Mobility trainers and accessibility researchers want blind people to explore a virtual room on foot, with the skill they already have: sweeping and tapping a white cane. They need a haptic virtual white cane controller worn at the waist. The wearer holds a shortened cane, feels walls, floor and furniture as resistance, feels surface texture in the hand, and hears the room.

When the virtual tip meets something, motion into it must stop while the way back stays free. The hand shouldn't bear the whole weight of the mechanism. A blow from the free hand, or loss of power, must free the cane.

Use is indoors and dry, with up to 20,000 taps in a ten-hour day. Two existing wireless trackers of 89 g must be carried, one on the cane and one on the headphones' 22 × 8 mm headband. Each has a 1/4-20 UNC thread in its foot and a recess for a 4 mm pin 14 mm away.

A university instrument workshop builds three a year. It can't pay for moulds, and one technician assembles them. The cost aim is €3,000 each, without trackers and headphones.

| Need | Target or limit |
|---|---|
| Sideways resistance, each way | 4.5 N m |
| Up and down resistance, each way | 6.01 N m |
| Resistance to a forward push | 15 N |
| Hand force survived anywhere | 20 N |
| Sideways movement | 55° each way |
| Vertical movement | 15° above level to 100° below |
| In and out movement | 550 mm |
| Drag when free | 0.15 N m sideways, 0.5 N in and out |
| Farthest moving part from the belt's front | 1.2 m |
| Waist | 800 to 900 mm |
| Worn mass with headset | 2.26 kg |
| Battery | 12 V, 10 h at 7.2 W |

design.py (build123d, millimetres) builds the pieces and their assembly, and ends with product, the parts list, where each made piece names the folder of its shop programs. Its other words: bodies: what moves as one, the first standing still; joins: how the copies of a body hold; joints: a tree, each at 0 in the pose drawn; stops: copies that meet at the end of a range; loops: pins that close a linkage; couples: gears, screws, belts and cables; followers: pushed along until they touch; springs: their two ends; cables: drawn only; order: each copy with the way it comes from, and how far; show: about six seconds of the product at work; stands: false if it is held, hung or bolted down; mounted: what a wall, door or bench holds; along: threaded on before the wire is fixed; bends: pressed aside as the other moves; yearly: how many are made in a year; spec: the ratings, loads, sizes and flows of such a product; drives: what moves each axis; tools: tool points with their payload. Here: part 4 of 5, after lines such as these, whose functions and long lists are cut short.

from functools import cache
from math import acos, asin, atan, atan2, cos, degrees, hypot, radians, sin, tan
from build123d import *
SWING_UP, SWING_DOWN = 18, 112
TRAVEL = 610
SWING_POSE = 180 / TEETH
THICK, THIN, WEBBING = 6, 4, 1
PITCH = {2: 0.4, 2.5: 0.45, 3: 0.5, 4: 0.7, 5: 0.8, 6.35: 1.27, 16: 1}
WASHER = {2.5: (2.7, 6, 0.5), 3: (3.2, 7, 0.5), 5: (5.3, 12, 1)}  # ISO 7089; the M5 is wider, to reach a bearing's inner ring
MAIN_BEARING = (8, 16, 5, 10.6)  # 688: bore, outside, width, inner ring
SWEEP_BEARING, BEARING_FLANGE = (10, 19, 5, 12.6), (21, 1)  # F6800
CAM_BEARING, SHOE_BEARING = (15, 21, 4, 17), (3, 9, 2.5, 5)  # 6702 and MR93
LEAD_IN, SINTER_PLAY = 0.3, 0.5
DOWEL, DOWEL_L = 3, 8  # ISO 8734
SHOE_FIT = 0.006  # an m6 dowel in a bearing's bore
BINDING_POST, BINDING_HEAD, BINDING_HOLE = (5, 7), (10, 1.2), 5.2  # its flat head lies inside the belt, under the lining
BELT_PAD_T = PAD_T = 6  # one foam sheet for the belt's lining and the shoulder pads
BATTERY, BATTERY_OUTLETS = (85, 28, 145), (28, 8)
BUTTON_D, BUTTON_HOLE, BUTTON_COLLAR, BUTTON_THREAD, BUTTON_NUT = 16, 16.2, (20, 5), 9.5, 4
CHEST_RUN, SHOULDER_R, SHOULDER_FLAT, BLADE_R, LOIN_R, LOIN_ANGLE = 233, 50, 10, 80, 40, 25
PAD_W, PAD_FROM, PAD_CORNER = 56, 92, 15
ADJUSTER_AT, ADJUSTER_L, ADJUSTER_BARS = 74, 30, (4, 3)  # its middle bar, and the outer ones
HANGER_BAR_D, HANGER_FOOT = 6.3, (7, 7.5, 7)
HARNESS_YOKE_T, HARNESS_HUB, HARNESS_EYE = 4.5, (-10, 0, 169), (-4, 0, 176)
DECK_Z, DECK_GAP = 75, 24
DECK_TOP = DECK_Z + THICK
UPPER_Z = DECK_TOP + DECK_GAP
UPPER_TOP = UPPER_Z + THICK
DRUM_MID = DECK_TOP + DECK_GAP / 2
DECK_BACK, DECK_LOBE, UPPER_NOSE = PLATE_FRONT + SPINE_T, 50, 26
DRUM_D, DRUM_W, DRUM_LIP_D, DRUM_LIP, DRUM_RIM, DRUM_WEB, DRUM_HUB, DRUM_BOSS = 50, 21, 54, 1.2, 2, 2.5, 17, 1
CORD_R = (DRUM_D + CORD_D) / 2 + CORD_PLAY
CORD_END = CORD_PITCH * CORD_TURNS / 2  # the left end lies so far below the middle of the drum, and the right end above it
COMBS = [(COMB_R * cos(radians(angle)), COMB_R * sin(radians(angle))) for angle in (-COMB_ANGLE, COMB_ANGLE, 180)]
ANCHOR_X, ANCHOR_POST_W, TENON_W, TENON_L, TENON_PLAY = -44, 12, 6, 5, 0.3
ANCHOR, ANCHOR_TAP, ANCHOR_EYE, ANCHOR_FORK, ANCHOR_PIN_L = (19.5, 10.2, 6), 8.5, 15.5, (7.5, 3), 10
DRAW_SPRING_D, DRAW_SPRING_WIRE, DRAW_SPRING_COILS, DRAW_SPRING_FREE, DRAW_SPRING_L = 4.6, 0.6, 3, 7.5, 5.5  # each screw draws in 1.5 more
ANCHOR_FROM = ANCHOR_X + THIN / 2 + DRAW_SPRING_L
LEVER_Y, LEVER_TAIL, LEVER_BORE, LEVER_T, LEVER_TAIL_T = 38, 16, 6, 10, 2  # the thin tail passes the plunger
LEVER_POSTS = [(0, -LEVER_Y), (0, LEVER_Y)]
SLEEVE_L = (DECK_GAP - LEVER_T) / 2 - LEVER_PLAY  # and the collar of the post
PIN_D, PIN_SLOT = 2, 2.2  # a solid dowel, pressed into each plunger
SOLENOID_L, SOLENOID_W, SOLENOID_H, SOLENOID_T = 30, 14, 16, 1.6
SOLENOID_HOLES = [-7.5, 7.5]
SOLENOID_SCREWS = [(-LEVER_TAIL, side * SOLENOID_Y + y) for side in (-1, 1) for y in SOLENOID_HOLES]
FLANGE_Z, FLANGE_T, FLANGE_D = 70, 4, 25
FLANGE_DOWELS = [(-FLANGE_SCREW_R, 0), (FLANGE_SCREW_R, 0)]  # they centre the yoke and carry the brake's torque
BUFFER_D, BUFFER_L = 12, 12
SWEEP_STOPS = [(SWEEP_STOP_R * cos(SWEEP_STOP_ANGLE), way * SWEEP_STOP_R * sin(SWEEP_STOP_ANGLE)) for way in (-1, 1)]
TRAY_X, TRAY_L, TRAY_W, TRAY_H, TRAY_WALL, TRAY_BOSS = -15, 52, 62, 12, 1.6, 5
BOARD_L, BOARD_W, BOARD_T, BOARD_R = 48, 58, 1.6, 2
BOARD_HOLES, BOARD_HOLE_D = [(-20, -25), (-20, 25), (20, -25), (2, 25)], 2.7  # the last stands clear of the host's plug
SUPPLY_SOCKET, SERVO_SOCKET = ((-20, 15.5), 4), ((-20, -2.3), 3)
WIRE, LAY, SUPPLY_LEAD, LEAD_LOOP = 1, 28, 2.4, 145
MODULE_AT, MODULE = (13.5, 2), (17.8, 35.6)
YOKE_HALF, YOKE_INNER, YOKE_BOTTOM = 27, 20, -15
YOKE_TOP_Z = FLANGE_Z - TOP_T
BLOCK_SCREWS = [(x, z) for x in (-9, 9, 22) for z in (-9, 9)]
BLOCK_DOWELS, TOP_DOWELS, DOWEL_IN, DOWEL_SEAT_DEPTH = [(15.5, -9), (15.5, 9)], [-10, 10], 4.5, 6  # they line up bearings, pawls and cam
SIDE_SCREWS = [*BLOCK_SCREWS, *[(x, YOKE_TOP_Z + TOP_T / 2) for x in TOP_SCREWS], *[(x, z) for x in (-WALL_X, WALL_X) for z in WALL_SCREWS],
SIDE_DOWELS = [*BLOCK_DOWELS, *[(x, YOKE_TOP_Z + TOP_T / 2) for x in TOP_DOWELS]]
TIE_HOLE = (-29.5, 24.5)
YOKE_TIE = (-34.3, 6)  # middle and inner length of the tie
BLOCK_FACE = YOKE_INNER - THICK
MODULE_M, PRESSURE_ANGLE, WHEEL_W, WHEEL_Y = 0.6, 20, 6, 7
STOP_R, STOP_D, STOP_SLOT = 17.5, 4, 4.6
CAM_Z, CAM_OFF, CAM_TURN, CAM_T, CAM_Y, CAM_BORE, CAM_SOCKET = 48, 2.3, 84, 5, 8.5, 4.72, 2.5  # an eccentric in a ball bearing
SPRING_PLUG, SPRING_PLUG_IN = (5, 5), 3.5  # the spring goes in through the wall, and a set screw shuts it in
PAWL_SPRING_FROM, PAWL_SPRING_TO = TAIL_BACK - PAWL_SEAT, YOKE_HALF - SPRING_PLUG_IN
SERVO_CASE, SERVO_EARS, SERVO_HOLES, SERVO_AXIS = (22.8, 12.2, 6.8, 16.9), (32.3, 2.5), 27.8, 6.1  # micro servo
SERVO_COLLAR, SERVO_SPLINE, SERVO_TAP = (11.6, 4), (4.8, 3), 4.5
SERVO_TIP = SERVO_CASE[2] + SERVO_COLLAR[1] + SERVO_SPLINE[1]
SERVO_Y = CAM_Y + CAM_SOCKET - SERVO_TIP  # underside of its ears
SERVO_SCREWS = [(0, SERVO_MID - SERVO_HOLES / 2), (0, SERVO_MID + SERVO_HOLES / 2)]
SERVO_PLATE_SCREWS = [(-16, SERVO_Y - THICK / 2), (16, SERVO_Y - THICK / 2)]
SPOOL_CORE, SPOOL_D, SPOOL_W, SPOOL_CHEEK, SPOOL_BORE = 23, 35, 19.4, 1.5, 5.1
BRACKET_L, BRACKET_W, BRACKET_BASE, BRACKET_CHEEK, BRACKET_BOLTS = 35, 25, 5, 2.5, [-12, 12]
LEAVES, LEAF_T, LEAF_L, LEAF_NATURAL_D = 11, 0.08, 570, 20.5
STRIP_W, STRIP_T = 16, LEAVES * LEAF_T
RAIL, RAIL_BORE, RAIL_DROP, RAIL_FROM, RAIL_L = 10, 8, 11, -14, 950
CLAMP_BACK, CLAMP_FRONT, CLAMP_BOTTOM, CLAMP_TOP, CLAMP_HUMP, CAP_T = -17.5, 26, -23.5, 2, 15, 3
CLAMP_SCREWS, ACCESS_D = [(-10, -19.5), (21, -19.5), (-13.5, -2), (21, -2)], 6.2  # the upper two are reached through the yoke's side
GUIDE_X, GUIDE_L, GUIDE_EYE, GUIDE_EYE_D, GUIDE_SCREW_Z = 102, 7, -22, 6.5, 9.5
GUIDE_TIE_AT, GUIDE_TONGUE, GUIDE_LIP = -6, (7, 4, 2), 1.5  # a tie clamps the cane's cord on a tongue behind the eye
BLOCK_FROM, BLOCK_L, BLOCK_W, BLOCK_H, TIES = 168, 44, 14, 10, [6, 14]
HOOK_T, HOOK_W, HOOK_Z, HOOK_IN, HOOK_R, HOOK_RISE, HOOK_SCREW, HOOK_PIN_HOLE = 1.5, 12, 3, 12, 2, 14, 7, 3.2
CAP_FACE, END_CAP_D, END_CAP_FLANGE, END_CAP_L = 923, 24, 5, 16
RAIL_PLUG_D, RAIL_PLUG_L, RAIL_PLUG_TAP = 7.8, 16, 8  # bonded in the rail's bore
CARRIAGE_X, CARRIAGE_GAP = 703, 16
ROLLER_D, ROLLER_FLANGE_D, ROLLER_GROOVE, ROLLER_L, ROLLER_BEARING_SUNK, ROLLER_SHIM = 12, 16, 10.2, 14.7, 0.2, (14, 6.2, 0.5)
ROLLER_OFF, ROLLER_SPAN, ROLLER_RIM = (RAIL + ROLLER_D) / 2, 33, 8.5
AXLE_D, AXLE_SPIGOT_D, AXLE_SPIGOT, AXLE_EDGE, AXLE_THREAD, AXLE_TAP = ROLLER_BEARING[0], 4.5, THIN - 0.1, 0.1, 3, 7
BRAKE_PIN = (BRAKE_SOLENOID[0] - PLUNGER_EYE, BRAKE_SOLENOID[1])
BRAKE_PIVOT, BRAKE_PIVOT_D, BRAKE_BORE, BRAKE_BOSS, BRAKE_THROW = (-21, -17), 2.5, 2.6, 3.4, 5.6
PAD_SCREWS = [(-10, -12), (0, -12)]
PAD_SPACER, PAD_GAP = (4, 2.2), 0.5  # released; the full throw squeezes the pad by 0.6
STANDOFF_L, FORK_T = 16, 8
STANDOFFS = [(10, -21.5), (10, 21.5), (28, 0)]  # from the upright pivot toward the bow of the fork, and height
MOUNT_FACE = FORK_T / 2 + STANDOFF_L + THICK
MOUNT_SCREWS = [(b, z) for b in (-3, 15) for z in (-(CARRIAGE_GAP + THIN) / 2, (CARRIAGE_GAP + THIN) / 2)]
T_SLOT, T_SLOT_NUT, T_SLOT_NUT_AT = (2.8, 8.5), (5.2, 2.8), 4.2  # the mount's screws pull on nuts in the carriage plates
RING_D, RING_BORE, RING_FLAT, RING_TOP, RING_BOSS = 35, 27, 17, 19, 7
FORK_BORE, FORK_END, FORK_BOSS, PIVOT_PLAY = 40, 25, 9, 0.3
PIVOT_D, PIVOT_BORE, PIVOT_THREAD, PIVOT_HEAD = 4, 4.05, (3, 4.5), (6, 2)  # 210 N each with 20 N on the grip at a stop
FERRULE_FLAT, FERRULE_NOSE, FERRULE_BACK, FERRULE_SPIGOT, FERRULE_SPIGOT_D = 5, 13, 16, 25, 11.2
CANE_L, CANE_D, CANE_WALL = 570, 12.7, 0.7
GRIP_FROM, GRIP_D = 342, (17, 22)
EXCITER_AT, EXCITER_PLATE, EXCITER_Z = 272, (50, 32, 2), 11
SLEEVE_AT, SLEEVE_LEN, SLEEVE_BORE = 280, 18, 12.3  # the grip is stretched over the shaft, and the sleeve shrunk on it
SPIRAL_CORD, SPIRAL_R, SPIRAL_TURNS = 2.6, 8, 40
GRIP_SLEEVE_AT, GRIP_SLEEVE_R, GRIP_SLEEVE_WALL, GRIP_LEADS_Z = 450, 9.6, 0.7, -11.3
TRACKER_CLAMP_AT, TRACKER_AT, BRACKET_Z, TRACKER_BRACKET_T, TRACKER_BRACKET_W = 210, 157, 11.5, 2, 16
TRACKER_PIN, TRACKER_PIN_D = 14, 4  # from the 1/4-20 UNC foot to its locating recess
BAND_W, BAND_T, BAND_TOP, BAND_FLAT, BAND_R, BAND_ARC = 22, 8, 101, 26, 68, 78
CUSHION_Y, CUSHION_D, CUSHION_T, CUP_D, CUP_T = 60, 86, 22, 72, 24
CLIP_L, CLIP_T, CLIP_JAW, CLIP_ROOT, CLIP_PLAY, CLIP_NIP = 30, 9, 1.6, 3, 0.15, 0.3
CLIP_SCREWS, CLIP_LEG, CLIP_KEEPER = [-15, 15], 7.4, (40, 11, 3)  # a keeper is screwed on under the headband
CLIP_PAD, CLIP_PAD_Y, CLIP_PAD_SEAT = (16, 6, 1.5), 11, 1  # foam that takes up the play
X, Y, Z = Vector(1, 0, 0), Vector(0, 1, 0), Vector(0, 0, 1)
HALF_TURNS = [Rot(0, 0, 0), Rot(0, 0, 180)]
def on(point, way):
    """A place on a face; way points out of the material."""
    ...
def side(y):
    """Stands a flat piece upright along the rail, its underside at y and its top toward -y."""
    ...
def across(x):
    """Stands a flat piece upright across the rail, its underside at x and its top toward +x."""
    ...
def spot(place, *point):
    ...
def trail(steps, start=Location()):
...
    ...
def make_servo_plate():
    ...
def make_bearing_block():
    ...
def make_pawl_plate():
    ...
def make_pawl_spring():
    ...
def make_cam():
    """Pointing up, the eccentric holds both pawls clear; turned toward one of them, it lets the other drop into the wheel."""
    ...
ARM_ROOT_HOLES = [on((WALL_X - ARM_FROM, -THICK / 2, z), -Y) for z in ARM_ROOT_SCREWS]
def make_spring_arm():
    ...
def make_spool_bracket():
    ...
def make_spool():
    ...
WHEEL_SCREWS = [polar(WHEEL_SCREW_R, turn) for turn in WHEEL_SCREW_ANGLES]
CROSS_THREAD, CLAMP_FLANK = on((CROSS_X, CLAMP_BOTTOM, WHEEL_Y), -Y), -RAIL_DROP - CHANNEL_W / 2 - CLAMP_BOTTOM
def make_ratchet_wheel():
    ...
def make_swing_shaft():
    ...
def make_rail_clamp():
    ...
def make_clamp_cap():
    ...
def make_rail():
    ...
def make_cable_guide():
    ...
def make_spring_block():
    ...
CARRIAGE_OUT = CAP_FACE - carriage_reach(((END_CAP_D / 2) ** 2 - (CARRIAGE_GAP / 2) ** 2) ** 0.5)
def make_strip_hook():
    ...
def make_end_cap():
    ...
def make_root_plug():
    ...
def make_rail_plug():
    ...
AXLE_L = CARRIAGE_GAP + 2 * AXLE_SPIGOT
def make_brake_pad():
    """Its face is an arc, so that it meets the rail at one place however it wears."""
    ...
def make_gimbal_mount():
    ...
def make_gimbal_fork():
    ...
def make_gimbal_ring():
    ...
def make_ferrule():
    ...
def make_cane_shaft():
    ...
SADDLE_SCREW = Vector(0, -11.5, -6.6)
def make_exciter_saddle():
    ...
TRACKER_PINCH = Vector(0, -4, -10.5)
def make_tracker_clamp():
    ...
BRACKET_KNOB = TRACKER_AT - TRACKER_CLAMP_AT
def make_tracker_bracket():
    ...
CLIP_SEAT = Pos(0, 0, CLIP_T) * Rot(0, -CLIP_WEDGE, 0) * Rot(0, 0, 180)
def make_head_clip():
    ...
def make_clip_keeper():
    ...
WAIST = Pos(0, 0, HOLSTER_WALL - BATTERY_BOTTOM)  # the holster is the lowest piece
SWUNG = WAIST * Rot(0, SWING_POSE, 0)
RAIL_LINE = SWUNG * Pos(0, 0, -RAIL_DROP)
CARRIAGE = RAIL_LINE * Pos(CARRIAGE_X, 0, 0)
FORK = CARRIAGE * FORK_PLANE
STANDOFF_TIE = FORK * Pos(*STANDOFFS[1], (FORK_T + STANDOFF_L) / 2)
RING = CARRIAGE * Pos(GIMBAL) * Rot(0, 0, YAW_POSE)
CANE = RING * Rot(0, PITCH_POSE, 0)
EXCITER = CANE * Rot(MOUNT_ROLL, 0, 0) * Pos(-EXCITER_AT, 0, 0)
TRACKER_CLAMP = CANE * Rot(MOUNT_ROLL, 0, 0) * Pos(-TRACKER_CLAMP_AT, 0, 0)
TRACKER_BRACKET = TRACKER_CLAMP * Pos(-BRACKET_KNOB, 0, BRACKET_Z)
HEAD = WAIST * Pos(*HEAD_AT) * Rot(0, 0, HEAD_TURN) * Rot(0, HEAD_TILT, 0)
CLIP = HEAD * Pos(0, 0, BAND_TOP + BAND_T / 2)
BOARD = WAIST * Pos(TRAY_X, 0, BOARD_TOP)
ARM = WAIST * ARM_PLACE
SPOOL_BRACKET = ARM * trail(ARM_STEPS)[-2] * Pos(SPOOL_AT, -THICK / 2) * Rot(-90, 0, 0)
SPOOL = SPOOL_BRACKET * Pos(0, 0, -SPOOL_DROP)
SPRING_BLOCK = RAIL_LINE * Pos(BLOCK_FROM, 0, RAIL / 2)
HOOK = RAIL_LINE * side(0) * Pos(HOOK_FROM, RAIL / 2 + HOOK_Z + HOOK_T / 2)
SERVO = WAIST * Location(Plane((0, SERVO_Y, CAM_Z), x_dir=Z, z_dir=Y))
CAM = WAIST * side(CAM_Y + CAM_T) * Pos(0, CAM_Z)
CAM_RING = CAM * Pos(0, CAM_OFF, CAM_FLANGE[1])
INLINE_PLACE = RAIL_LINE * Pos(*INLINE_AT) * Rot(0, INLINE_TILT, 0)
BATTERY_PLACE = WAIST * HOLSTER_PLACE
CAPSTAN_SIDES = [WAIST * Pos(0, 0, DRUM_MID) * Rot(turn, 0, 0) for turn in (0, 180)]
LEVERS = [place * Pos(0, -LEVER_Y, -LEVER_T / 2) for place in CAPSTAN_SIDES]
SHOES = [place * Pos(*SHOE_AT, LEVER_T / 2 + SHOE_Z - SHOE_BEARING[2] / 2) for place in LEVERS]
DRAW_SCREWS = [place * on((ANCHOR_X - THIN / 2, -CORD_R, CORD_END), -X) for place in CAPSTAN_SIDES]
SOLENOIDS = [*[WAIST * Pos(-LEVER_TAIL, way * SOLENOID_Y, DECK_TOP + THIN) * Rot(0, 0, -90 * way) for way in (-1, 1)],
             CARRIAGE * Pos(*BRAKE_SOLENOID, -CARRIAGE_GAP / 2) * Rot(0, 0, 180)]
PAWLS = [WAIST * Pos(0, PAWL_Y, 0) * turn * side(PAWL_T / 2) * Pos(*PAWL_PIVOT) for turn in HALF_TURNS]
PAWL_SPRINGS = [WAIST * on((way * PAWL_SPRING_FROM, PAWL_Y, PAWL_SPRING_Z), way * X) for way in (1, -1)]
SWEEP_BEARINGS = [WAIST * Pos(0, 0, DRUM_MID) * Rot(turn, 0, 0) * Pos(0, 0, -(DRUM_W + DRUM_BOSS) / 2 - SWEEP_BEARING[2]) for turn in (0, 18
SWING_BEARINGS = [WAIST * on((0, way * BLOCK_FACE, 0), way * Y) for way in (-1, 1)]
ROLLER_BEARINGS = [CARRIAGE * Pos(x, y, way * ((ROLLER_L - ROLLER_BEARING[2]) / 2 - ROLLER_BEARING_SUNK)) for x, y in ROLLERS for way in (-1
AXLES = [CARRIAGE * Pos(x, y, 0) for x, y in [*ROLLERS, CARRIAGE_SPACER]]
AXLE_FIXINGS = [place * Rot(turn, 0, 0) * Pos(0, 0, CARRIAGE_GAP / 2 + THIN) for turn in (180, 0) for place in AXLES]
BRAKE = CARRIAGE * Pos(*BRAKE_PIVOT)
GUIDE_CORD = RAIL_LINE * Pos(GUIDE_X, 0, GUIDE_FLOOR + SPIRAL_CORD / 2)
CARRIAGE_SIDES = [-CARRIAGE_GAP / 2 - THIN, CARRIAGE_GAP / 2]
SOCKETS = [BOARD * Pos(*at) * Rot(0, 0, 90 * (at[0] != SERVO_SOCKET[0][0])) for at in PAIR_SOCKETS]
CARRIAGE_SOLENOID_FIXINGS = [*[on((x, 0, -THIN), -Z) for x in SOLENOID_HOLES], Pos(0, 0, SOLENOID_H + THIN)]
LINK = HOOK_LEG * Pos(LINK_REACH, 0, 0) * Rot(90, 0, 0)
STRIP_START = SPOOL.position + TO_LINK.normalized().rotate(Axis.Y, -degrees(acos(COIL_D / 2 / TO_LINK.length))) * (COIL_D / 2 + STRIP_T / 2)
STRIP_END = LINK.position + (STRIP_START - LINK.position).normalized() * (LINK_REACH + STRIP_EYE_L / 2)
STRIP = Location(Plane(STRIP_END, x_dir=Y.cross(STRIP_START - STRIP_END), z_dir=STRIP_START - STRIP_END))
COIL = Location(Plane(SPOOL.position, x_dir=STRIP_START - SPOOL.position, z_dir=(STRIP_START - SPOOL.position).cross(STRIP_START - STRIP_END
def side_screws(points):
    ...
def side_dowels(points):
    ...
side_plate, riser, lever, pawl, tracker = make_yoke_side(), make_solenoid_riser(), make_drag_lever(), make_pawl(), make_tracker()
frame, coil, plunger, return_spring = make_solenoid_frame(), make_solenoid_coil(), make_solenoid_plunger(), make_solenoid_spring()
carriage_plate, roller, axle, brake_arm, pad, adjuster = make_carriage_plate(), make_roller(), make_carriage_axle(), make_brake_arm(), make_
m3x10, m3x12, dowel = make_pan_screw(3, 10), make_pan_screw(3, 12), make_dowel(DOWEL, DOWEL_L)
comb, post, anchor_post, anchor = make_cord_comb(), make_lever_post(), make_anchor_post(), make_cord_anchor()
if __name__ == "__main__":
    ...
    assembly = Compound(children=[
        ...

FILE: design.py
        *[WAIST * place * Pos(0, 0, -WEBBING) * Rot(180, 0, 0) * make_washer(3) for place in HOLSTER_FIXINGS],  # Holster washer
        *[WAIST * place * Pos(0, 0, -WEBBING - WASHER[3][2]) * Rot(180, 0, 0) * make_button_screw(3, 6) for place in HOLSTER_FIXINGS],  # Holster screw
        BATTERY_PLACE * make_battery(),  # Battery-1
        BATTERY_PLACE * Pos(BATTERY_OUTLETS[0], 0, BATTERY[2]) * make_barrel_plug(),  # Barrel plug-1
        BATTERY_PLACE * Pos(BATTERY_OUTLETS[1], 0, BATTERY[2]) * make_usb_plug(),  # USB plug-1
        WAIST * strap_plane(-1) * CHESTS[-1] * trail(STRAP_LOOP)[-1].inverse() * make_shoulder_strap(-1),  # Right shoulder strap-1
        WAIST * strap_plane(1) * CHESTS[1] * trail(STRAP_LOOP)[-1].inverse() * make_shoulder_strap(1),  # Left shoulder strap-1
        *[WAIST * strap_plane(way) * CHESTS[way] * Pos(PAD_FROM + CHEST_RUNS[way] - CHEST_RUN, (WEBBING + PAD_T) / 2) * pad for way in (-1, 1)],  # Shoulder pad
        *[WAIST * strap_plane(way) * CHESTS[way] * Pos(ADJUSTER_AT, 0) * adjuster for way in (-1, 1)],  # Strap adjuster
        WAIST * Pos(*HARNESS_HUB) * make_harness_yoke(),  # Harness yoke-1
        WAIST * HANGER_PLACE * make_hanger_strap(),  # Hanger strap-1
        WAIST * Pos(UPPER_NOSE, 0, UPPER_Z + THICK / 2) * make_hanger_bar(),  # Hanger bar-1

        *[WAIST * Pos(HANGER_FOOT[0], 0, UPPER_Z) * place * make_pan_screw(3, 16) for place in HANGER_EDGE_HOLES],  # Hanger screw

        WAIST * Pos(0, 0, DECK_Z) * make_lower_deck(),  # Lower deck-1
        WAIST * Pos(0, 0, UPPER_Z) * make_upper_deck(),  # Upper deck-1
        *[WAIST * place * make_flat_screw(20) for place in DECK_FIXINGS],  # Deck screw
        *[place * make_outer_ring(SWEEP_BEARING, BEARING_FLANGE) for place in SWEEP_BEARINGS],  # Sweep bearing outer
        *[place * make_inner_ring(SWEEP_BEARING) for place in SWEEP_BEARINGS],  # Sweep bearing inner
        *[WAIST * Pos(x, y, DECK_Z) * make_sweep_stop() for x, y in SWEEP_STOPS],  # Sweep stop
        *[WAIST * Pos(x, y, DECK_Z - BUFFER_L) * make_stop_buffer() for x, y in SWEEP_STOPS],  # Stop buffer
        *[WAIST * Pos(x, y, UPPER_TOP) * m3x10 for x, y in SWEEP_STOPS],  # Sweep stop screw
        *[place * Pos(0, -CORD_R, 0) * across(ANCHOR_X - THIN / 2) * anchor_post for place in CAPSTAN_SIDES],  # Anchor post
        *[place * make_cap_screw(3, 16) for place in DRAW_SCREWS],  # Draw screw
        *[place * Pos(0, 0, -THIN - DRAW_SPRING_L) * make_draw_spring() for place in DRAW_SCREWS],  # Draw spring
        *[place * Pos(ANCHOR_FROM, 0, CORD_END) * side(ANCHOR[2] / 2 - CORD_R) * anchor for place in CAPSTAN_SIDES],  # Cord anchor
        *[place * Pos(ANCHOR_FROM + ANCHOR_EYE, -CORD_R, CORD_END - ANCHOR_PIN_L / 2) * make_dowel(DOWEL, ANCHOR_PIN_L) for place in CAPSTAN_SIDES],  # Anchor pin
        *[place * Pos(*COMBS[0], -DECK_GAP / 2) * comb for place in CAPSTAN_SIDES],  # Cord comb
        WAIST * Pos(*COMBS[2], DECK_TOP) * make_rear_comb(),  # Rear comb-1
        *[WAIST * Pos(x, y, DECK_TOP) * post for x, y in LEVER_POSTS],  # Lever post
        *[WAIST * Pos(x, y, UPPER_Z - SLEEVE_L) * make_lever_sleeve() for x, y in LEVER_POSTS],  # Lever sleeve
        *[WAIST * on((x, y, z), way * Z) * m3x10 for z, way in ((DECK_Z, -1), (UPPER_TOP, 1)) for x, y in LEVER_POSTS],  # Post screw
        *[place * lever for place in LEVERS],  # Drag lever
        *[place * Pos(-LEVER_TAIL, 0, 0) * make_dowel(PIN_D, 8) for place in LEVERS],  # Lever pin
        *[place * Pos(0, 0, SHOE_BEARING[2] + LEAD_IN - 12) * make_dowel(DOWEL, 12) for place in SHOES],  # Shoe pin
        *[place * make_outer_ring(SHOE_BEARING) for place in SHOES],  # Shoe bearing outer
        *[place * make_inner_ring(SHOE_BEARING, SHOE_FIT) for place in SHOES],  # Shoe bearing inner
        CAPSTAN_SIDES[0] * make_cord(),  # Capstan cord-1
        *[place * Pos(0, 0, -THIN) * riser for place in SOLENOIDS[:2]],  # Solenoid riser
        *[place * frame for place in SOLENOIDS],  # Solenoid frame
        *[place * coil for place in SOLENOIDS],  # Solenoid coil
        *[place * plunger for place in SOLENOIDS],  # Solenoid plunger
        *[place * on((SOLENOID_L / 2, 0, SOLENOID_H / 2), X) * return_spring for place in SOLENOIDS],  # Solenoid spring
        *[WAIST * on((x, y, DECK_Z), -Z) * make_washer(3) for x, y in SOLENOID_SCREWS],  # Riser washer
        *[WAIST * on((x, y, DECK_Z - WASHER[3][2]), -Z) * m3x12 for x, y in SOLENOID_SCREWS],  # Riser screw

        WAIST * Pos(TRAY_X, 0, UPPER_TOP) * make_electronics_tray(),  # Electronics tray-1
        BOARD * Pos(0, 0, -BOARD_T) * make_driver_board(),  # Driver board-1
        *[BOARD * Pos(x, y) * make_pan_screw(2.5, 12) for x, y in BOARD_HOLES],  # Board screw
        BOARD * Pos(*MODULE_AT) * make_controller_module(),  # Controller module-1
        BOARD * Pos(*SUPPLY_SOCKET[0]) * make_socket(SUPPLY_SOCKET[1]),  # Supply socket-1
        BOARD * Pos(*SUPPLY_SOCKET[0]) * make_plug(SUPPLY_SOCKET[1]),  # Supply plug-1
        BOARD * Pos(*SERVO_SOCKET[0]) * make_socket(SERVO_SOCKET[1]),  # Servo socket-1
        BOARD * Pos(*SERVO_SOCKET[0]) * make_plug(SERVO_SOCKET[1]),  # Servo plug-1
        *[place * make_socket(2) for place in SOCKETS],  # Pair socket
        *[place * make_plug(2) for place in SOCKETS],  # Pair plug

        WAIST * Pos(0, 0, FLANGE_Z) * make_spindle(),  # Spindle-1
        WAIST * Pos(0, 0, FLANGE_Z) * KEY_SEAT * make_key(),  # Drum key-1
        WAIST * Pos(0, 0, DRUM_MID - (DRUM_W + DRUM_BOSS) / 2) * Rot(0, 0, 90) * make_capstan_drum(),  # Capstan drum-1
        SWEEP_BEARINGS[1] * Rot(180, 0, 0) * make_washer(5),  # Spindle washer-1
        SWEEP_BEARINGS[1] * Rot(180, 0, 0) * Pos(0, 0, WASHER[5][2]) * make_button_screw(5, 8),  # Spindle screw-1
        WAIST * Pos(0, 0, YOKE_TOP_Z) * make_yoke_top(),  # Yoke top-1
        *[WAIST * on((x, y, YOKE_TOP_Z), -Z) * make_pan_screw(3, 8) for x, y in FLANGE_SCREWS],  # Flange screw
        *[WAIST * on((x, y, FLANGE_Z + FLANGE_T), -Z) * dowel for x, y in FLANGE_DOWELS],  # Flange dowel
        *[place * dowel for place in side_dowels(SIDE_DOWELS[len(BLOCK_DOWELS):])],  # Top dowel
        *[place * dowel for place in side_dowels(BLOCK_DOWELS)],  # Block dowel
        *[WAIST * side(y) * side_plate for y in (-YOKE_INNER, YOKE_INNER + THIN)],  # Yoke side
        WAIST * Pos(YOKE_TIE[0], -YOKE_INNER - THIN / 2, TIE_HOLE[1]) * make_lead_tie(YOKE_TIE[1], THIN),  # Yoke tie-1
        WAIST * across(YOKE_HALF - THICK) * make_front_wall(),  # Front wall-1
        WAIST * across(-YOKE_HALF) * make_back_wall(),  # Back wall-1
        *[place * m3x10 for place in side_screws(SIDE_SCREWS[len(BLOCK_SCREWS):])],  # Yoke screw
        WAIST * Pos(0, -YOKE_INNER, 0) * Rot(-90, 0, 0) * make_bearing_block(),  # Bearing block-1
        WAIST * side(YOKE_INNER) * make_pawl_plate(),  # Pawl plate-1
        *[place * m3x10 for place in side_screws(BLOCK_SCREWS)],  # Block screw
        *[place * make_outer_ring(MAIN_BEARING) for place in SWING_BEARINGS],  # Swing bearing outer
        *[place * make_inner_ring(MAIN_BEARING) for place in SWING_BEARINGS],  # Swing bearing inner
        WAIST * on((STOP_R, YOKE_INNER, 0), -Y) * make_dowel(STOP_D, 12),  # Swing stop-1
        *[place * pawl for place in PAWLS],  # Pawl
        *[WAIST * on((x, BLOCK_FACE, z), -Y) * make_shoulder_screw(5, 6, 4, 8, (9, 4)) for x, z in PAWL_PIVOTS],  # Pawl pivot
        *[place * make_pawl_spring() for place in PAWL_SPRINGS],  # Pawl spring
        *[place * Pos(0, 0, PAWL_SPRING_TO - PAWL_SPRING_FROM + SPRING_PLUG[1]) * make_set_screw(*SPRING_PLUG) for place in PAWL_SPRINGS],  # Spring plug
        *[WAIST * on((x, YOKE_INNER, z), -Y) * make_dowel(DOWEL, 12) for x, z in PAWL_STOPS],  # Pawl stop
        WAIST * side(SERVO_Y) * make_servo_plate(),  # Servo plate-1
        *[WAIST * Pos(x, y, FLANGE_Z) * make_flat_screw(12) for x, y in SERVO_PLATE_SCREWS],  # Servo plate screw
        SERVO * make_servo_case(),  # Servo case-1
        SERVO * make_servo_output(),  # Servo output-1
        *[WAIST * on((x, SERVO_Y + SERVO_EARS[1], z), Y) * make_pan_screw(2, 8) for x, z in SERVO_SCREWS],  # Servo screw
        CAM * make_cam(),  # Cam-1
        CAM_RING * make_outer_ring(CAM_BEARING),  # Cam bearing outer-1
        CAM_RING * make_inner_ring(CAM_BEARING),  # Cam bearing inner-1
        WAIST * on((0, CAM_Y + CAM_T, CAM_Z), Y) * make_pan_screw(2, 6),  # Cam screw-1
        ARM * make_spring_arm(),  # Spring arm-1
        *[ARM * place * m3x12 for place in ARM_ROOT_HOLES],  # Arm screw
        SPOOL_BRACKET * make_spool_bracket(),  # Spool bracket-1
        *[SPOOL_BRACKET * Pos(x, 0, 1.5 - BRACKET_BASE) * Rot(180, 0, 0) * make_hexagon_bolt(4, 16) for x in BRACKET_BOLTS],  # Bracket bolt
        *[SPOOL_BRACKET * Pos(x, 0, THICK) * make_wing_nut() for x in BRACKET_BOLTS],  # Wing nut
        SPOOL * side(SPOOL_W / 2) * make_spool(),  # Spool-1
        SPOOL * on((0, BRACKET_W / 2, 0), -Y) * make_shoulder_screw(5, BRACKET_W, 4, 5, (9, 3)),  # Spool axle-1
        SPOOL * on((0, BRACKET_W / 2, 0), Y) * make_nut(4),  # Spool nut-1
        COIL * make_spring_coil(),  # Relief spring coil-1
        STRIP * make_spring_strip((STRIP_END - STRIP_START).length),  # Relief spring strip-1
        STRIP * make_spring_end(),  # Relief spring end-1

        SWUNG * on((0, 0, 0), Y) * make_swing_shaft(),  # Swing shaft-1
        SWUNG * side(WHEEL_Y) * make_rail_clamp(),  # Rail clamp-1
        SWUNG * side(WHEEL_Y + WHEEL_W) * make_ratchet_wheel(),  # Ratchet wheel-1
        *[SWUNG * on((x, WHEEL_Y + WHEEL_W, z), Y) * make_flat_screw(16) for x, z in WHEEL_SCREWS],  # Wheel screw
        SWUNG * side(-RAIL / 2) * make_clamp_cap(),  # Clamp cap-1
        *[SWUNG * on((x, -RAIL / 2 - CAP_T, z), -Y) * make_cap_screw(3, 12) for x, z in CLAMP_SCREWS],  # Clamp screw
        RAIL_LINE * Pos(RAIL_FROM, 0, 0) * make_rail(),  # Rail-1
        RAIL_LINE * across(RAIL_FROM) * make_root_plug(),  # Root plug-1
        SWUNG * side(WHEEL_Y) * CROSS_THREAD * make_pan_screw(3, 16),  # Cross screw-1
        INLINE_PLACE * make_inline_socket(),  # Lead socket-1
        INLINE_PLACE * make_inline_plug(),  # Lead plug-1
        RAIL_LINE * Pos(GUIDE_X, 0, 0) * make_cable_guide(),  # Cable guide-1
        RAIL_LINE * on((GUIDE_X, -4, GUIDE_SCREW_Z + 0.7), -Y) * make_pan_screw(2, 10),  # Guide screw-1
        RAIL_LINE * on((GUIDE_X, 4, GUIDE_SCREW_Z + 0.7), Y) * make_nut(2),  # Guide nut-1
        GUIDE_CORD * Pos(GUIDE_TIE_AT, 0, -GUIDE_TONGUE[2] / 2) * across(0) * Rot(0, 0, 90) * make_lead_tie(GUIDE_TONGUE[2] + SPIRAL_CORD, GUIDE_TONGUE[1]),  # Guide tie-1
        SPRING_BLOCK * make_spring_block(),  # Spring block-1
        *[RAIL_LINE * Pos(BLOCK_FROM + x, 0, 0) * make_cable_tie() for x in TIES],  # Block tie
        HOOK * make_strip_hook(),  # Strip hook-1
        SPRING_BLOCK * Pos(BLOCK_L - HOOK_SCREW, 0, BLOCK_H) * make_insert(3, 4),  # Block insert-1
        SPRING_BLOCK * Pos(BLOCK_L - HOOK_SCREW, 0, BLOCK_H) * make_set_screw(3, 10),  # Hook pin-1
        LINK * make_link_ring(),  # Strip link-1
        RAIL_LINE * across(CAP_FACE) * make_end_cap(),  # End cap-1
        RAIL_LINE * across(RAIL_FROM + RAIL_L - RAIL_PLUG_L) * make_rail_plug(),  # Rail plug-1
        RAIL_LINE * across(CAP_FACE + END_CAP_L) * make_flat_screw(10),  # End cap screw-1

        *[CARRIAGE * Pos(0, 0, z) * carriage_plate for z in CARRIAGE_SIDES],  # Carriage plate
        *[place * Pos(0, 0, -AXLE_L / 2) * axle for place in AXLES],  # Carriage axle
        *[place * make_washer(AXLE_THREAD) for place in AXLE_FIXINGS],  # Axle washer
        *[place * Pos(0, 0, WASHER[AXLE_THREAD][2]) * make_pan_screw(AXLE_THREAD, 6) for place in AXLE_FIXINGS],  # Axle screw
        *[CARRIAGE * on((0, ROLLER_OFF + AXLE_SPIGOT_D / 2 + 10, z + THIN / 2), Y) * make_pan_screw(2, 10) for z in CARRIAGE_SIDES],  # Roller setting screw
        *[place * Pos(0, 0, -ROLLER_L / 2) * roller for place in AXLES[:3]],  # Roller
        *[place * make_needle_cup() for place in ROLLER_BEARINGS],  # Roller bearing outer
        *[place * make_needle_cage() for place in ROLLER_BEARINGS],  # Roller bearing inner
        *[place * Pos(0, 0, z) * sleeve(*ROLLER_SHIM) for place in AXLES[:3] for z in (-CARRIAGE_GAP / 2, CARRIAGE_GAP / 2 - ROLLER_SHIM[2])],  # Roller shim
        BRAKE * Pos(0, 0, CARRIAGE_SIDES[0]) * make_dowel(BRAKE_PIVOT_D, CARRIAGE_GAP + 2 * THIN),  # Brake pivot-1
        *[BRAKE * on((0, 0, way * CARRIAGE_GAP / 2), -way * Z) * make_washer(2.5) for way in (-1, 1)],  # Brake washer
        *[CARRIAGE * Pos(0, 0, z) * brake_arm for z in (-THICK / 2 - THIN, THICK / 2)],  # Brake arm
        CARRIAGE * Pos(0, 0, -THICK / 2) * make_brake_pad(),  # Brake pad-1
        *[CARRIAGE * Pos(x, y, -THICK / 2) * sleeve(*PAD_SPACER, THICK) for x, y in PAD_SCREWS],  # Pad spacer
        *[CARRIAGE * Pos(x, y, THICK / 2 + THIN) * make_cap_screw(2, 16) for x, y in PAD_SCREWS],  # Pad screw
        *[CARRIAGE * on((x, y, -THICK / 2 - THIN), -Z) * make_nut(2) for x, y in PAD_SCREWS],  # Pad nut
        CARRIAGE * Pos(*BRAKE_PIN, -7) * make_dowel(PIN_D, 14),  # Brake pin-1
        *[SOLENOIDS[2] * place * make_washer(3) for place in CARRIAGE_SOLENOID_FIXINGS],  # Solenoid washer
        *[SOLENOIDS[2] * place * Pos(0, 0, WASHER[3][2]) * make_pan_screw(3, 6) for place in CARRIAGE_SOLENOID_FIXINGS],  # Solenoid screw
        FORK * Pos(0, 0, MOUNT_FACE - THICK) * make_gimbal_mount(),  # Gimbal mount-1
        *[FORK * on((b, z, MOUNT_FACE - THICK), -Z) * make_pan_screw(2.5, 14) for b, z in MOUNT_SCREWS],  # Mount screw
        *[FORK * Pos(b, z, MOUNT_FACE + T_SLOT_NUT_AT) * Rot(0, 0, 90) * make_nut(2.5) for b, z in MOUNT_SCREWS],  # Mount nut
        *[FORK * Pos(b, z, FORK_T / 2) * make_standoff() for b, z in STANDOFFS],  # Standoff
        *[FORK * Pos(b, z, MOUNT_FACE) * m3x12 for b, z in STANDOFFS],  # Standoff screw
        *[FORK * on((b, z, -FORK_T / 2), -Z) * make_pan_screw(3, 16) for b, z in STANDOFFS],  # Fork screw
        STANDOFF_TIE * make_standoff_tie(),  # Standoff tie-1
        FORK * Pos(0, 0, -FORK_T / 2) * make_gimbal_fork(),  # Gimbal fork-1

        RING * across(-THICK / 2) * make_gimbal_ring(),  # Gimbal ring-1
        *[RING * on((0, 0, way * RING_TOP), way * Z) * make_shoulder_screw(PIVOT_D, FORK_END - RING_TOP, *PIVOT_THREAD, PIVOT_HEAD) for way in (-1, 1)],  # Yaw pivot
        CANE * across(0) * make_ferrule(),  # Ferrule-1
        *[CANE * on((0, way * FERRULE_FLAT, 0), way * Y) * make_shoulder_screw(PIVOT_D, RING_FLAT - FERRULE_FLAT, *PIVOT_THREAD, PIVOT_HEAD) for way in (-1, 1)],  # Pitch pivot
        CANE * across(-CANE_L) * make_cane_shaft(),  # Cane shaft-1
        CANE * on((-GRIP_FROM, 0, 0), -X) * make_grip(),  # Grip-1
        CANE * Pos(-GRIP_SLEEVE_AT, 0, 0) * make_grip_sleeve(),  # Grip sleeve-1
        EXCITER * Pos(EXCITER_AT - SLEEVE_AT, 0, 0) * make_lead_sleeve(),  # Shaft sleeve-1
        EXCITER * make_exciter_saddle(),  # Exciter saddle-1
        EXCITER * Pos(0, SADDLE_SCREW.Y, EXCITER_Z - 2) * make_insert(3, 4),  # Saddle insert-1
        EXCITER * on(SADDLE_SCREW, -Z) * make_cap_screw(3, 16),  # Saddle screw-1
        EXCITER * Pos(0, 0, EXCITER_Z) * make_exciter_foot(),  # Voice coil foot-1
        EXCITER * Pos(0, 0, EXCITER_Z) * make_exciter_magnet(),  # Voice coil magnet-1
        TRACKER_CLAMP * make_tracker_clamp(),  # Tracker clamp-1
        TRACKER_CLAMP * on(TRACKER_PINCH, -Y) * m3x12,  # Tracker clamp screw-1
        TRACKER_CLAMP * on((0, -TRACKER_PINCH.Y, TRACKER_PINCH.Z), Y) * make_nut(3),  # Tracker clamp nut-1
        TRACKER_CLAMP * Pos(0, 0, BRACKET_Z) * make_insert(4, 4),  # Tracker clamp insert-1
        TRACKER_BRACKET * make_tracker_bracket(),  # Tracker bracket-1
        TRACKER_BRACKET * Pos(BRACKET_KNOB, 0, TRACKER_BRACKET_T) * make_thumb_screw(),  # Tracker knob-1
        TRACKER_BRACKET * Pos(-TRACKER_PIN, 0, 0) * make_dowel(TRACKER_PIN_D, 6),  # Tracker pin-1

        *[place * tracker for place in (TRACKER_BRACKET * Pos(0, 0, TRACKER_BRACKET_T), CLIP * CLIP_SEAT)],  # Tracker
        *[place * Rot(180, 0, 0) * make_button_screw(6.35, 9.5) for place in (TRACKER_BRACKET, CLIP * CLIP_SEAT * Pos(0, 0, -TRACKER_BRACKET_T - 1))],  # Tracker screw

        HEAD * make_headband(),  # Headband-1
        *[HEAD * turn * side(-CUSHION_Y - CUSHION_T) * make_ear_cup() for turn in HALF_TURNS],  # Ear cup
        *[HEAD * turn * side(-CUSHION_Y) * make_ear_cushion() for turn in HALF_TURNS],  # Ear cushion
        CLIP * make_head_clip(),  # Head clip-1
        CLIP * Pos(0, 0, -BAND_T - CLIP_KEEPER[2]) * make_clip_keeper(),  # Clip keeper-1
        *[CLIP * on((x, 0, CLIP_NIP - BAND_T), -Z) * make_insert(3, 4) for x in CLIP_SCREWS],  # Clip insert
        *[CLIP * on((x, 0, -BAND_T - CLIP_KEEPER[2]), -Z) * make_flat_screw(8) for x in CLIP_SCREWS],  # Clip screw
        *[CLIP * Pos(0, y, CLIP_PAD_SEAT) * make_clip_pad() for y in (-CLIP_PAD_Y, CLIP_PAD_Y)],  # Clip pad
    ])


# ================================================================ the product
def made(folder, material, finish, **more):
    return {"folder": folder, "material": material, "finish": finish, **more}


def bought(name, material=None, finish=None, grams=None, **more):
    return {"bought": name, **({"material": material, "finish": finish, "grams": grams} if material else {}), **more}


def thread(size, start, end, male=False):
    return {"male": male, "d": size, "pitch": PITCH[size], "from": list(start), "to": list(end)}


def each(name, last, first=1):
    return [f"{name}-{number}" for number in range(first, last + 1)]


def at(place, *point):
    return list(spot(place, *point) if point else place.position)


def axis_of(place, direction=Z):
    return list(spot(place, direction) - place.position)


def put(copies, direction, travel=30):
    return {"put": [copies] if isinstance(copies, str) else copies, "from": list(direction), "travel": travel}


def begin(*copies):
    return {"put": list(copies)}


def laid(copies, how):
    return {"put": [copies] if isinstance(copies, str) else copies, "in_place": how}


def aside(name, steps, direction, travel):
    """Builds a group on the bench, then fits it."""
    return [{"group": name, "steps": steps}, put("@" + name, direction, travel)]


def bearing(name, number):
    return [f"{name} bearing outer-{number}", f"{name} bearing inner-{number}"]


def solenoid(number):
    return [f"Solenoid {part}-{number}" for part in ("frame", "coil", "plunger", "spring")]


def hinge(name, parent, place, direction=Z, moves=None, **more):
    return {"name": name, "type": "hinge", "on": parent, "moves": moves or name, "at": at(place), "axis": axis_of(place, direction), **more}


def cable(d, finish, points):
    return {"d": d, "finish": finish, "through": points}


def via(body, place, *points, heading=None):
    return [[body, at(place, *point), *([axis_of(place, heading)] if heading else [])] for point in points]


def twisted(body, place, pole, *points):
    """One wire of a twisted pair that hangs through the points."""
    line = Spline(*points)
    count = round(4 * line.length / LAY)
    return via(body, place, *[line @ (k / count) + (line % (k / count)).cross(Y).normalized().rotate(Axis((0, 0, 0), line % (k / count)), 90 * (k + pole)) * WIRE / 2 for k in range(count + 1)])


ACETAL, ALUMINIUM, NYLON = ("acetal (POM)", "black plastic"), ("aluminium 6061-T6", "aluminium"), ("PA12", "black plastic")
BLACK_ALUMINIUM, CLOTH, RUBBER = ("aluminium 6061-T6", "black anodised"), ("fabric", "black fabric"), ("rubber NBR", "black rubber")
SOLENOID = "open-frame pull solenoid 0730, 12 V 3.4 W, with a conical pole, a return spring of 0.6 N and a nut that sets the stroke to 3 mm"
MICRO_SERVO = "hobby servo micro 14 g (MG92B), metal gears, 0.3 N m at 5 V"
VOICE_COIL = "voice coil exciter 50 mm, 8 ohm 3 W, self-adhesive foot"
RELIEF_SPRING = f"extended-life laminated constant-force spring 6.3 N, {LEAVES} stainless leaves {LEAF_T} x {STRIP_W} x {LEAF_L}, natural diameter {LEAF_NATURAL_D}"
NEEDLE_BEARING = "drawn cup needle bearing HK0607, 6 x 10 x 7, static rating 1.4 kN"
HEADPHONES = "wireless stereo headphones"
BUCKLE = "side-release buckle for 50 mm webbing, with a ladder lock in its plug"
STOP_BUTTON = "latching mushroom stop button for a 16 mm hole, 30 mm head, turn to release, 1 NC contact 5 A"

PIECES = {
    "Base plate": made("base_plate", *ACETAL),
    "Tower spine": made("tower_spine", "aluminium 7075-T6", "black anodised"),
    "Stop pod": made("stop_pod", *NYLON),
    "Belt": made("belt", *CLOTH),
    "Belt tab": made("belt_tab", *CLOTH),
    "Lead keeper": made("lead_keeper", *CLOTH),
    "Belt lining": made("belt_lining", "foam", "black foam"),
    "Battery holster": made("battery_holster", *NYLON),
    "Right shoulder strap": made("right_shoulder_strap", *CLOTH),
    "Left shoulder strap": made("left_shoulder_strap", *CLOTH),
    "Shoulder pad": made("shoulder_pad", "foam", "black foam"),
    "Harness yoke": made("harness_yoke", *NYLON),
    "Hanger strap": made("hanger_strap", *CLOTH),
    "Hanger bar": made("hanger_bar", *NYLON),
    "Lower deck": made("lower_deck", *ACETAL),
    "Upper deck": made("upper_deck", *ACETAL),
    "Anchor post": made("anchor_post", *ALUMINIUM),
    "Cord anchor": made("cord_anchor", *ALUMINIUM),
    "Draw spring": made("draw_spring", "stainless steel 304", "stainless steel"),
    "Cord comb": made("cord_comb", *ACETAL),
    "Rear comb": made("rear_comb", *ACETAL),
    "Sweep stop": made("sweep_stop", *ALUMINIUM),
    "Stop buffer": made("stop_buffer", *RUBBER),
    "Lever post": made("lever_post", *ALUMINIUM),
    "Lever sleeve": made("lever_sleeve", *ACETAL),
    "Drag lever": made("drag_lever", *ACETAL),
    "Solenoid riser": made("solenoid_riser", *ACETAL),
    "Electronics tray": made("electronics_tray", *NYLON),
    "Driver board": made("driver_board", "FR4", "green plastic"),
    "Spindle": made("spindle", "steel C45", "blackened steel"),
    "Capstan drum": made("capstan_drum", *ALUMINIUM),
    "Yoke top": made("yoke_top", *BLACK_ALUMINIUM),
    "Yoke side": made("yoke_side", *ACETAL),
    "Front wall": made("front_wall", *ACETAL),
    "Back wall": made("back_wall", *ACETAL),
    "Bearing block": made("bearing_block", *BLACK_ALUMINIUM),
    "Pawl plate": made("pawl_plate", "aluminium 7075-T6", "black anodised"),
    "Pawl": made("pawl", "alloy steel 42CrMo4", "blackened steel"),
    "Pawl spring": made("pawl_spring", "stainless steel 304", "stainless steel"),
    "Servo plate": made("servo_plate", *ACETAL),
    "Cam": made("cam", *ACETAL),
    "Spring arm": made("spring_arm", *ACETAL),
    "Spool bracket": made("spool_bracket", *NYLON),
    "Spool": made("spool", "acetal (POM)", "white plastic"),
    "Swing shaft": made("swing_shaft", "stainless steel 303", "stainless steel"),
    "Rail clamp": made("rail_clamp", *BLACK_ALUMINIUM),
    "Ratchet wheel": made("ratchet_wheel", "case-hardening steel 16MnCr5", "blackened steel"),
    "Clamp cap": made("clamp_cap", *BLACK_ALUMINIUM),
    "Cable guide": made("cable_guide", *NYLON),
    "Spring block": made("spring_block", *NYLON),
    "Strip hook": made("strip_hook", "stainless steel 304", "stainless steel"),
    "End cap": made("end_cap", *NYLON),
    "Root plug": made("root_plug", *ALUMINIUM),
    "Rail plug": made("rail_plug", *BLACK_ALUMINIUM),
    "Carriage plate": made("carriage_plate", *ACETAL),
    "Carriage axle": made("carriage_axle", "hardened shaft steel", "steel"),
    "Roller": made("roller", *BLACK_ALUMINIUM),
    "Brake arm": made("brake_arm", *ACETAL),
    "Brake pad": made("brake_pad", *RUBBER),
    "Gimbal mount": made("gimbal_mount", *ACETAL),
    "Gimbal fork": made("gimbal_fork", *ACETAL),
    "Gimbal ring": made("gimbal_ring", "aluminium 7075-T6", "black anodised"),
    "Ferrule": made("ferrule", *BLACK_ALUMINIUM),
    "Cane shaft": made("cane_shaft", "aluminium 6061-T6", "white paint"),
    "Exciter saddle": made("exciter_saddle", "PA12", "white plastic"),
    "Tracker clamp": made("tracker_clamp", "PA12", "white plastic"),
    "Tracker bracket": made("tracker_bracket", *ALUMINIUM),
    "Head clip": made("head_clip", *NYLON),
    "Clip keeper": made("clip_keeper", *NYLON),

    **{name: bought(standard) for standard, names in {
        "ISO7045 M2x6": ["Cam screw"], "ISO7045 M2x8": ["Servo screw"], "ISO7045 M2x10": ["Guide screw", "Roller setting screw"],
        "ISO7045 M2.5x12": ["Board screw"], "ISO7045 M2.5x14": ["Mount screw"],
        "ISO7045 M3x6": ["Solenoid screw", "Axle screw"], "ISO7045 M3x8": ["Flange screw"], "ISO7045 M3x10": ["Post screw", "Sweep stop screw", "Yoke screw", "Block screw"],
        "ISO7045 M3x12": ["Riser screw", "Arm screw", "Standoff screw", "Tracker clamp screw"], "ISO7045 M3x16": ["Hanger screw", "Cross screw", "Fork screw"], "ISO7045 M4x6": ["Belt screw"],
        "ISO10642 M3x8": ["Clip screw"], "ISO10642 M3x10": ["Spine screw", "Pod screw", "End cap screw"], "ISO10642 M3x12": ["Servo plate screw"],
        "ISO10642 M3x16": ["Wheel screw"], "ISO10642 M3x20": ["Deck screw"],
        "ISO4762 M2x16": ["Pad screw"], "ISO4762 M3x12": ["Clamp screw"], "ISO4762 M3x16": ["Draw screw", "Saddle screw"], "ISO7380 M3x6": ["Holster screw"], "ISO7380 M5x8": ["Spindle screw"],
        "ISO4017 M4x16": ["Bracket bolt"], "ISO4026 M3x10": ["Hook pin"], "ISO4026 M5x5": ["Spring plug"], "DIN315 M4": ["Wing nut"],
        "ISO4032 M2": ["Guide nut", "Pad nut"], "ISO4032 M2.5": ["Mount nut"], "ISO4032 M3": ["Tracker clamp nut"], "ISO4032 M4": ["Spool nut"],
        "ISO7089 M3": ["Holster washer", "Riser washer", "Solenoid washer", "Axle washer"], "NYLON M2.5": ["Brake washer"],
        "ISO2338 4x6": ["Tracker pin"],
        "INSERT M3x4": ["Holster insert", "Pod insert", "Block insert", "Saddle insert", "Clip insert"], "INSERT M4x4": ["Tracker clamp insert"],
        "BEARING 688": ["Swing bearing outer", "Swing bearing inner"],
    }.items() for name in names},
    **{f"{name} bearing {ring}": bought(size, "bearing steel 100Cr6", "steel", grams) for name, size, rings in (
        ("Sweep", "flanged ball bearing F6800ZZ 10 x 19 x 5", (4.2, 1.9)), ("Cam", "ball bearing 6702ZZ 15 x 21 x 4", (2, 1.3)), ("Shoe", "ball bearing MR93 3 x 9 x 2.5", (0.55, 0.2)),
    ) for ring, grams in zip(("outer", "inner"), rings)},
    **{name: bought(f"hardened dowel pin ISO 8734 {size}", "bearing steel 100Cr6", "steel", grams) for size, grams, names in (
        ("2 x 8", 0.2, ["Lever pin"]), ("2 x 14", 0.35, ["Brake pin"]), ("3 x 8", 0.45, ["Flange dowel", "Top dowel", "Block dowel"]),
        ("3 x 10", 0.55, ["Anchor pin"]), ("3 x 12", 0.65, ["Shoe pin", "Pawl stop"]), ("4 x 12", 1.2, ["Swing stop"]),
    ) for name in names},
    "Brake pivot": bought("hardened dowel pin ISO 8734 2.5 x 24, black oxide", "bearing steel 100Cr6", "blackened steel", 0.9),
    "Spindle washer": bought("washer 5.3 x 12 x 1", "stainless steel 304", "stainless steel", 0.7),
    "Binding post": bought("binding post M4, barrel 5 x 7, flat head 10", "mild steel S235", "zinc steel", 1.1, threads=[thread(4, (0, 0, BINDING_POST[1]), (0, 0, 0))]),
    "Strip link": bought("split ring 10 mm, wire 1", "stainless spring steel 301", "stainless steel", 0.15),
    "Roller bearing outer": bought(NEEDLE_BEARING, "case-hardened sheet steel", "steel", 1),
    "Roller bearing inner": bought(NEEDLE_BEARING, "bearing steel 100Cr6", "steel", 0.8),
    "Roller shim": bought("carbon-filled PTFE thrust washer 6.2 x 14 x 0.5", "PTFE", "black plastic", 0.13),
    "Pad spacer": bought("round spacer M2 x 6, bore 2.2, outside 4", "aluminium 6061-T6", "aluminium", 0.15),
    "Drum key": bought("parallel key DIN 6885 A 3 x 3 x 20", "steel C45", "steel", 1.4),
    "Standoff": bought("hexagon standoff M3 x 16, tapped through", "aluminium 6061-T6", "aluminium", 0.9, threads=[thread(3, (0, 0, 0), (0, 0, STANDOFF_L))]),
    "Pawl pivot": bought("shoulder screw 5 x 6, M4", "alloy steel 42CrMo4", "blackened steel", 3.4, threads=[thread(4, (0, 0, 0), (0, 0, -8), True)]),
    "Spool axle": bought("shoulder screw 5 x 25, M4", "stainless steel 303", "stainless steel", 5.7, threads=[thread(4, (0, 0, 0), (0, 0, -5), True)]),
    **{name: bought(f"low-head shoulder screw 4 x {length}, M3, class 12.9", "alloy steel 42CrMo4", "zinc steel", grams, threads=[thread(PIVOT_THREAD[0], (0, 0, 0), (0, 0, -PIVOT_THREAD[1]), True)])
       for name, length, grams in (("Yaw pivot", 6, 1.2), ("Pitch pivot", 12, 1.8))},
    "Tracker knob": bought("star thumb screw M4 x 6", "PA6", "black plastic", 2, threads=[thread(4, (0, 0, 0), (0, 0, -6), True)]),
    "Tracker screw": bought("button head screw 1/4-20 UNC x 3/8", "stainless steel 304", "stainless steel", 3.7, threads=[thread(6.35, (0, 0, 0), (0, 0, -9.5), True)]),
    "Block tie": bought("cable tie 3.6 x 140", "PA6", "white plastic", 0.4, flexible=True),
    **{name: bought("cable tie 2.5 x 100", "PA6", "black plastic", 0.2, flexible=True) for name in ("Yoke tie", "Guide tie", "Standoff tie")},
    "Clip pad": bought("self-adhesive foam pad 16 x 6 x 1.5", "foam", "black foam", 0.02),
    "Buckle socket": bought(BUCKLE, "acetal (POM)", "black plastic", 12.2),
    "Buckle plug": bought(BUCKLE, "acetal (POM)", "black plastic", 10.8),
    "Tail keeper": bought("elastic keeper loop for 50 mm webbing, 12 wide", "fabric", "black fabric", 0.8),
    "Belt ring": bought("rectangular ring for 25 mm webbing", "acetal (POM)", "#d0d0d0 plastic", 0.5),
    "Strap adjuster": bought("three-bar webbing slide 38 mm", "acetal (POM)", "black plastic", 4),
    "Rail": bought("pultruded carbon fibre tube 10 x 10, bore 8, 950 long", "carbon fibre", "#303032 plastic", 72),
    "Capstan cord": bought("braided aramid cord 1.5 mm, 2.2 kN, with a locked and stitched eye splice at each end, pre-stretched at 900 N", "cord", "#d8c060 fabric", 2),
    "Grip": bought("cane grip for a 12.7 shaft", "foam", "black rubber", 20),
    "Grip sleeve": bought("adhesive-lined heat-shrink sleeve 24/8, 18 long", "rubber", "black rubber", 1),
    "Shaft sleeve": bought("heat-shrink sleeve 19/9.5, 18 long", "rubber", "black rubber", 0.4),
    "Relief spring coil": bought(RELIEF_SPRING, "stainless spring steel 301", "stainless steel", 52.2),
    "Relief spring strip": bought(RELIEF_SPRING, "stainless spring steel 301", "stainless steel", 10.3, flexible=True),
    "Relief spring end": bought(RELIEF_SPRING, "stainless spring steel 301", "stainless steel", 1.5),
    "Solenoid frame": bought(SOLENOID, "mild steel S235", "zinc steel", 15,
                             threads=[*[thread(3, (x, 0, 0), (x, 0, SOLENOID_T)) for x in SOLENOID_HOLES], thread(3, (0, 0, SOLENOID_H), (0, 0, SOLENOID_H - SOLENOID_T))]),
    "Solenoid coil": bought(SOLENOID, "copper", "#1a2f7a plastic", 11),
    "Solenoid plunger": bought(SOLENOID, "mild steel S235", "zinc steel", 6.5),
    "Solenoid spring": bought(SOLENOID, "stainless steel 304", "stainless steel", 0.1),
    "Servo case": bought(MICRO_SERVO, "PA6-GF30", "#1f3fa8 plastic", 13.1),
    "Servo output": bought(MICRO_SERVO, "brass", "brass", 0.7, threads=[thread(2, (0, 0, SERVO_TIP), (0, 0, SERVO_TIP - SERVO_TAP))]),
    "Stop button body": bought(STOP_BUTTON, "PA6", "black plastic", 5, threads=[thread(BUTTON_D, (0, 0, -BUTTON_THREAD), (0, 0, -0.5), True)]),
    "Stop button head": bought(STOP_BUTTON, "PA6", "red plastic", 6),
    "Stop button nut": bought(STOP_BUTTON, "PA6", "grey plastic", 1.5, threads=[thread(BUTTON_D, (0, 0, 0), (0, 0, BUTTON_NUT))]),
    "Stop button contacts": bought(STOP_BUTTON, "PA6", "grey plastic", 5),
    "Voice coil foot": bought(VOICE_COIL, "ABS", "black plastic", 6),
    "Voice coil magnet": bought(VOICE_COIL, "mild steel S235", "zinc steel", 54),
    "Tracker": bought("6DOF tracker, wireless, self-powered", "ABS", "black plastic", 89, threads=[thread(6.35, (0, 0, 0), (0, 0, 8))]),
    "Headband": bought(HEADPHONES, "ABS", "#c4c8cc plastic", 80),
    "Ear cup": bought(HEADPHONES, "ABS", "#9aa0a6 plastic", 85),
    "Ear cushion": bought(HEADPHONES, "foam", "#8f959b plastic", 20),
    "Battery": bought("lithium-ion battery pack 12 V 6000 mAh 3 A and 5 V USB 2 A, with switch, protection and thermistor", "ABS", "black plastic", 365),
    "Barrel plug": bought("DC plug 5.5 x 2.1, 12 V 3 A", "PVC", "black plastic", 3),
    "USB plug": bought("USB A plug, 5 V 2 A", "PVC", "black plastic", 4),
    "Controller module": bought("32-bit microcontroller module 36 x 18, USB audio, 5 V 0.2 W", "FR4", "green plastic", 5),
    **{f"{name} {half}": bought(f"JST PH {half}, {poles} poles, 2 A", "PA6", "white plastic", 0.1 * poles)
       for name, poles in (("Supply", SUPPLY_SOCKET[1]), ("Servo", SERVO_SOCKET[1]), ("Pair", 2)) for half in ("socket", "plug")},
    **{f"Lead {half}": bought(f"JST SM in-line {half}, 4 poles, 3 A", "PA6", "black plastic", 0.7) for half in ("socket", "plug")},
}

BODIES = {
    "waist": ["Base plate-1"],
    "yoke": ["Spindle-1", "Drum key-1", "Capstan drum-1", *each("Flange dowel", 2), *each("Sweep bearing inner", 2), "Spindle washer-1", "Spindle screw-1",
             "Yoke top-1", *each("Flange screw", 4), *each("Yoke side", 2), "Front wall-1", "Back wall-1", *each("Yoke screw", 16), "Bearing block-1", "Pawl plate-1",
             *each("Block screw", 12), *each("Swing bearing outer", 2), "Swing stop-1", *each("Pawl pivot", 2), *each("Pawl spring", 2), "Servo plate-1", *each("Servo plate screw", 2),
             "Servo case-1", *each("Servo screw", 2), "Spring arm-1", *each("Arm screw", 2), "Spool bracket-1", *each("Bracket bolt", 2), *each("Wing nut", 2),
             "Spool axle-1", "Spool nut-1", "Yoke tie-1", *each("Top dowel", 4), *each("Block dowel", 4), *each("Pawl stop", 2), *each("Spring plug", 2)],
    "rail": ["Rail-1", "Swing shaft-1", *each("Swing bearing inner", 2), "Rail clamp-1", "Ratchet wheel-1", *each("Wheel screw", 3), "Clamp cap-1", *each("Clamp screw", 4),
             "Cable guide-1", "Guide screw-1", "Guide nut-1", "Guide tie-1", "Cross screw-1", "Spring block-1", *each("Block tie", 2), "Strip hook-1", "Block insert-1", "Hook pin-1",
             "Relief spring end-1", "Strip link-1", "Root plug-1", "Lead socket-1", "Lead plug-1", "Rail plug-1", "End cap-1", "End cap screw-1"],
    "carriage": [*each("Carriage plate", 2), *each("Carriage axle", 4), *each("Axle washer", 8), *each("Axle screw", 8), *each("Roller setting screw", 2), *each("Roller bearing inner", 6), *each("Roller shim", 6),
                 "Brake pivot-1", *each("Brake washer", 2), "Solenoid frame-3", "Solenoid coil-3", *each("Solenoid washer", 3), *each("Solenoid screw", 3),
                 "Gimbal mount-1", *each("Mount screw", 4), *each("Mount nut", 4), *each("Standoff", 3), *each("Standoff screw", 3), *each("Fork screw", 3), "Standoff tie-1", "Gimbal fork-1"],
    "ring": ["Gimbal ring-1", *each("Yaw pivot", 2)],
    "cane": ["Cane shaft-1", "Ferrule-1", *each("Pitch pivot", 2), "Grip-1", "Grip sleeve-1", "Shaft sleeve-1", "Exciter saddle-1", "Saddle insert-1", "Saddle screw-1",
             "Voice coil foot-1", "Voice coil magnet-1", "Tracker clamp-1", "Tracker clamp screw-1", "Tracker clamp nut-1", "Tracker clamp insert-1",
             "Tracker bracket-1", "Tracker knob-1", "Tracker pin-1", "Tracker-1", "Tracker screw-1"],
    "right lever": ["Drag lever-1", "Shoe pin-1", "Shoe bearing inner-1"],
    "left lever": ["Drag lever-2", "Shoe pin-2", "Shoe bearing inner-2"],
    "right shoe": ["Shoe bearing outer-1"],
    "left shoe": ["Shoe bearing outer-2"],
    "right plunger": ["Solenoid plunger-1", "Solenoid spring-1", "Lever pin-1"],
    "left plunger": ["Solenoid plunger-2", "Solenoid spring-2", "Lever pin-2"],
    "cam": ["Cam-1", "Servo output-1", "Cam screw-1", "Cam bearing inner-1"],
    "cam ring": ["Cam bearing outer-1"],
    "stop": ["Stop button head-1"],
    "front pawl": ["Pawl-1"],
    "rear pawl": ["Pawl-2"],
    "spool": ["Spool-1", "Relief spring coil-1", "Relief spring strip-1"],
    "brake arm": [*each("Brake arm", 2), "Brake pad-1", *each("Pad spacer", 2), *each("Pad screw", 2), *each("Pad nut", 2)],
    "radial plunger": ["Solenoid plunger-3", "Solenoid spring-3", "Brake pin-1"],
    **{f"roller {n}": [f"Roller-{n}", *each("Roller bearing outer", 2 * n, 2 * n - 1)] for n in (1, 2, 3)},
}
PLUNGERS = [("right plunger", "waist"), ("left plunger", "waist"), ("radial plunger", "carriage")]
SWING_RANGE = [-SWING_UP - SWING_POSE, SWING_DOWN - SWING_POSE]
REACH_RANGE = [CARRIAGE_OUT - TRAVEL - CARRIAGE_X, CARRIAGE_OUT - CARRIAGE_X]
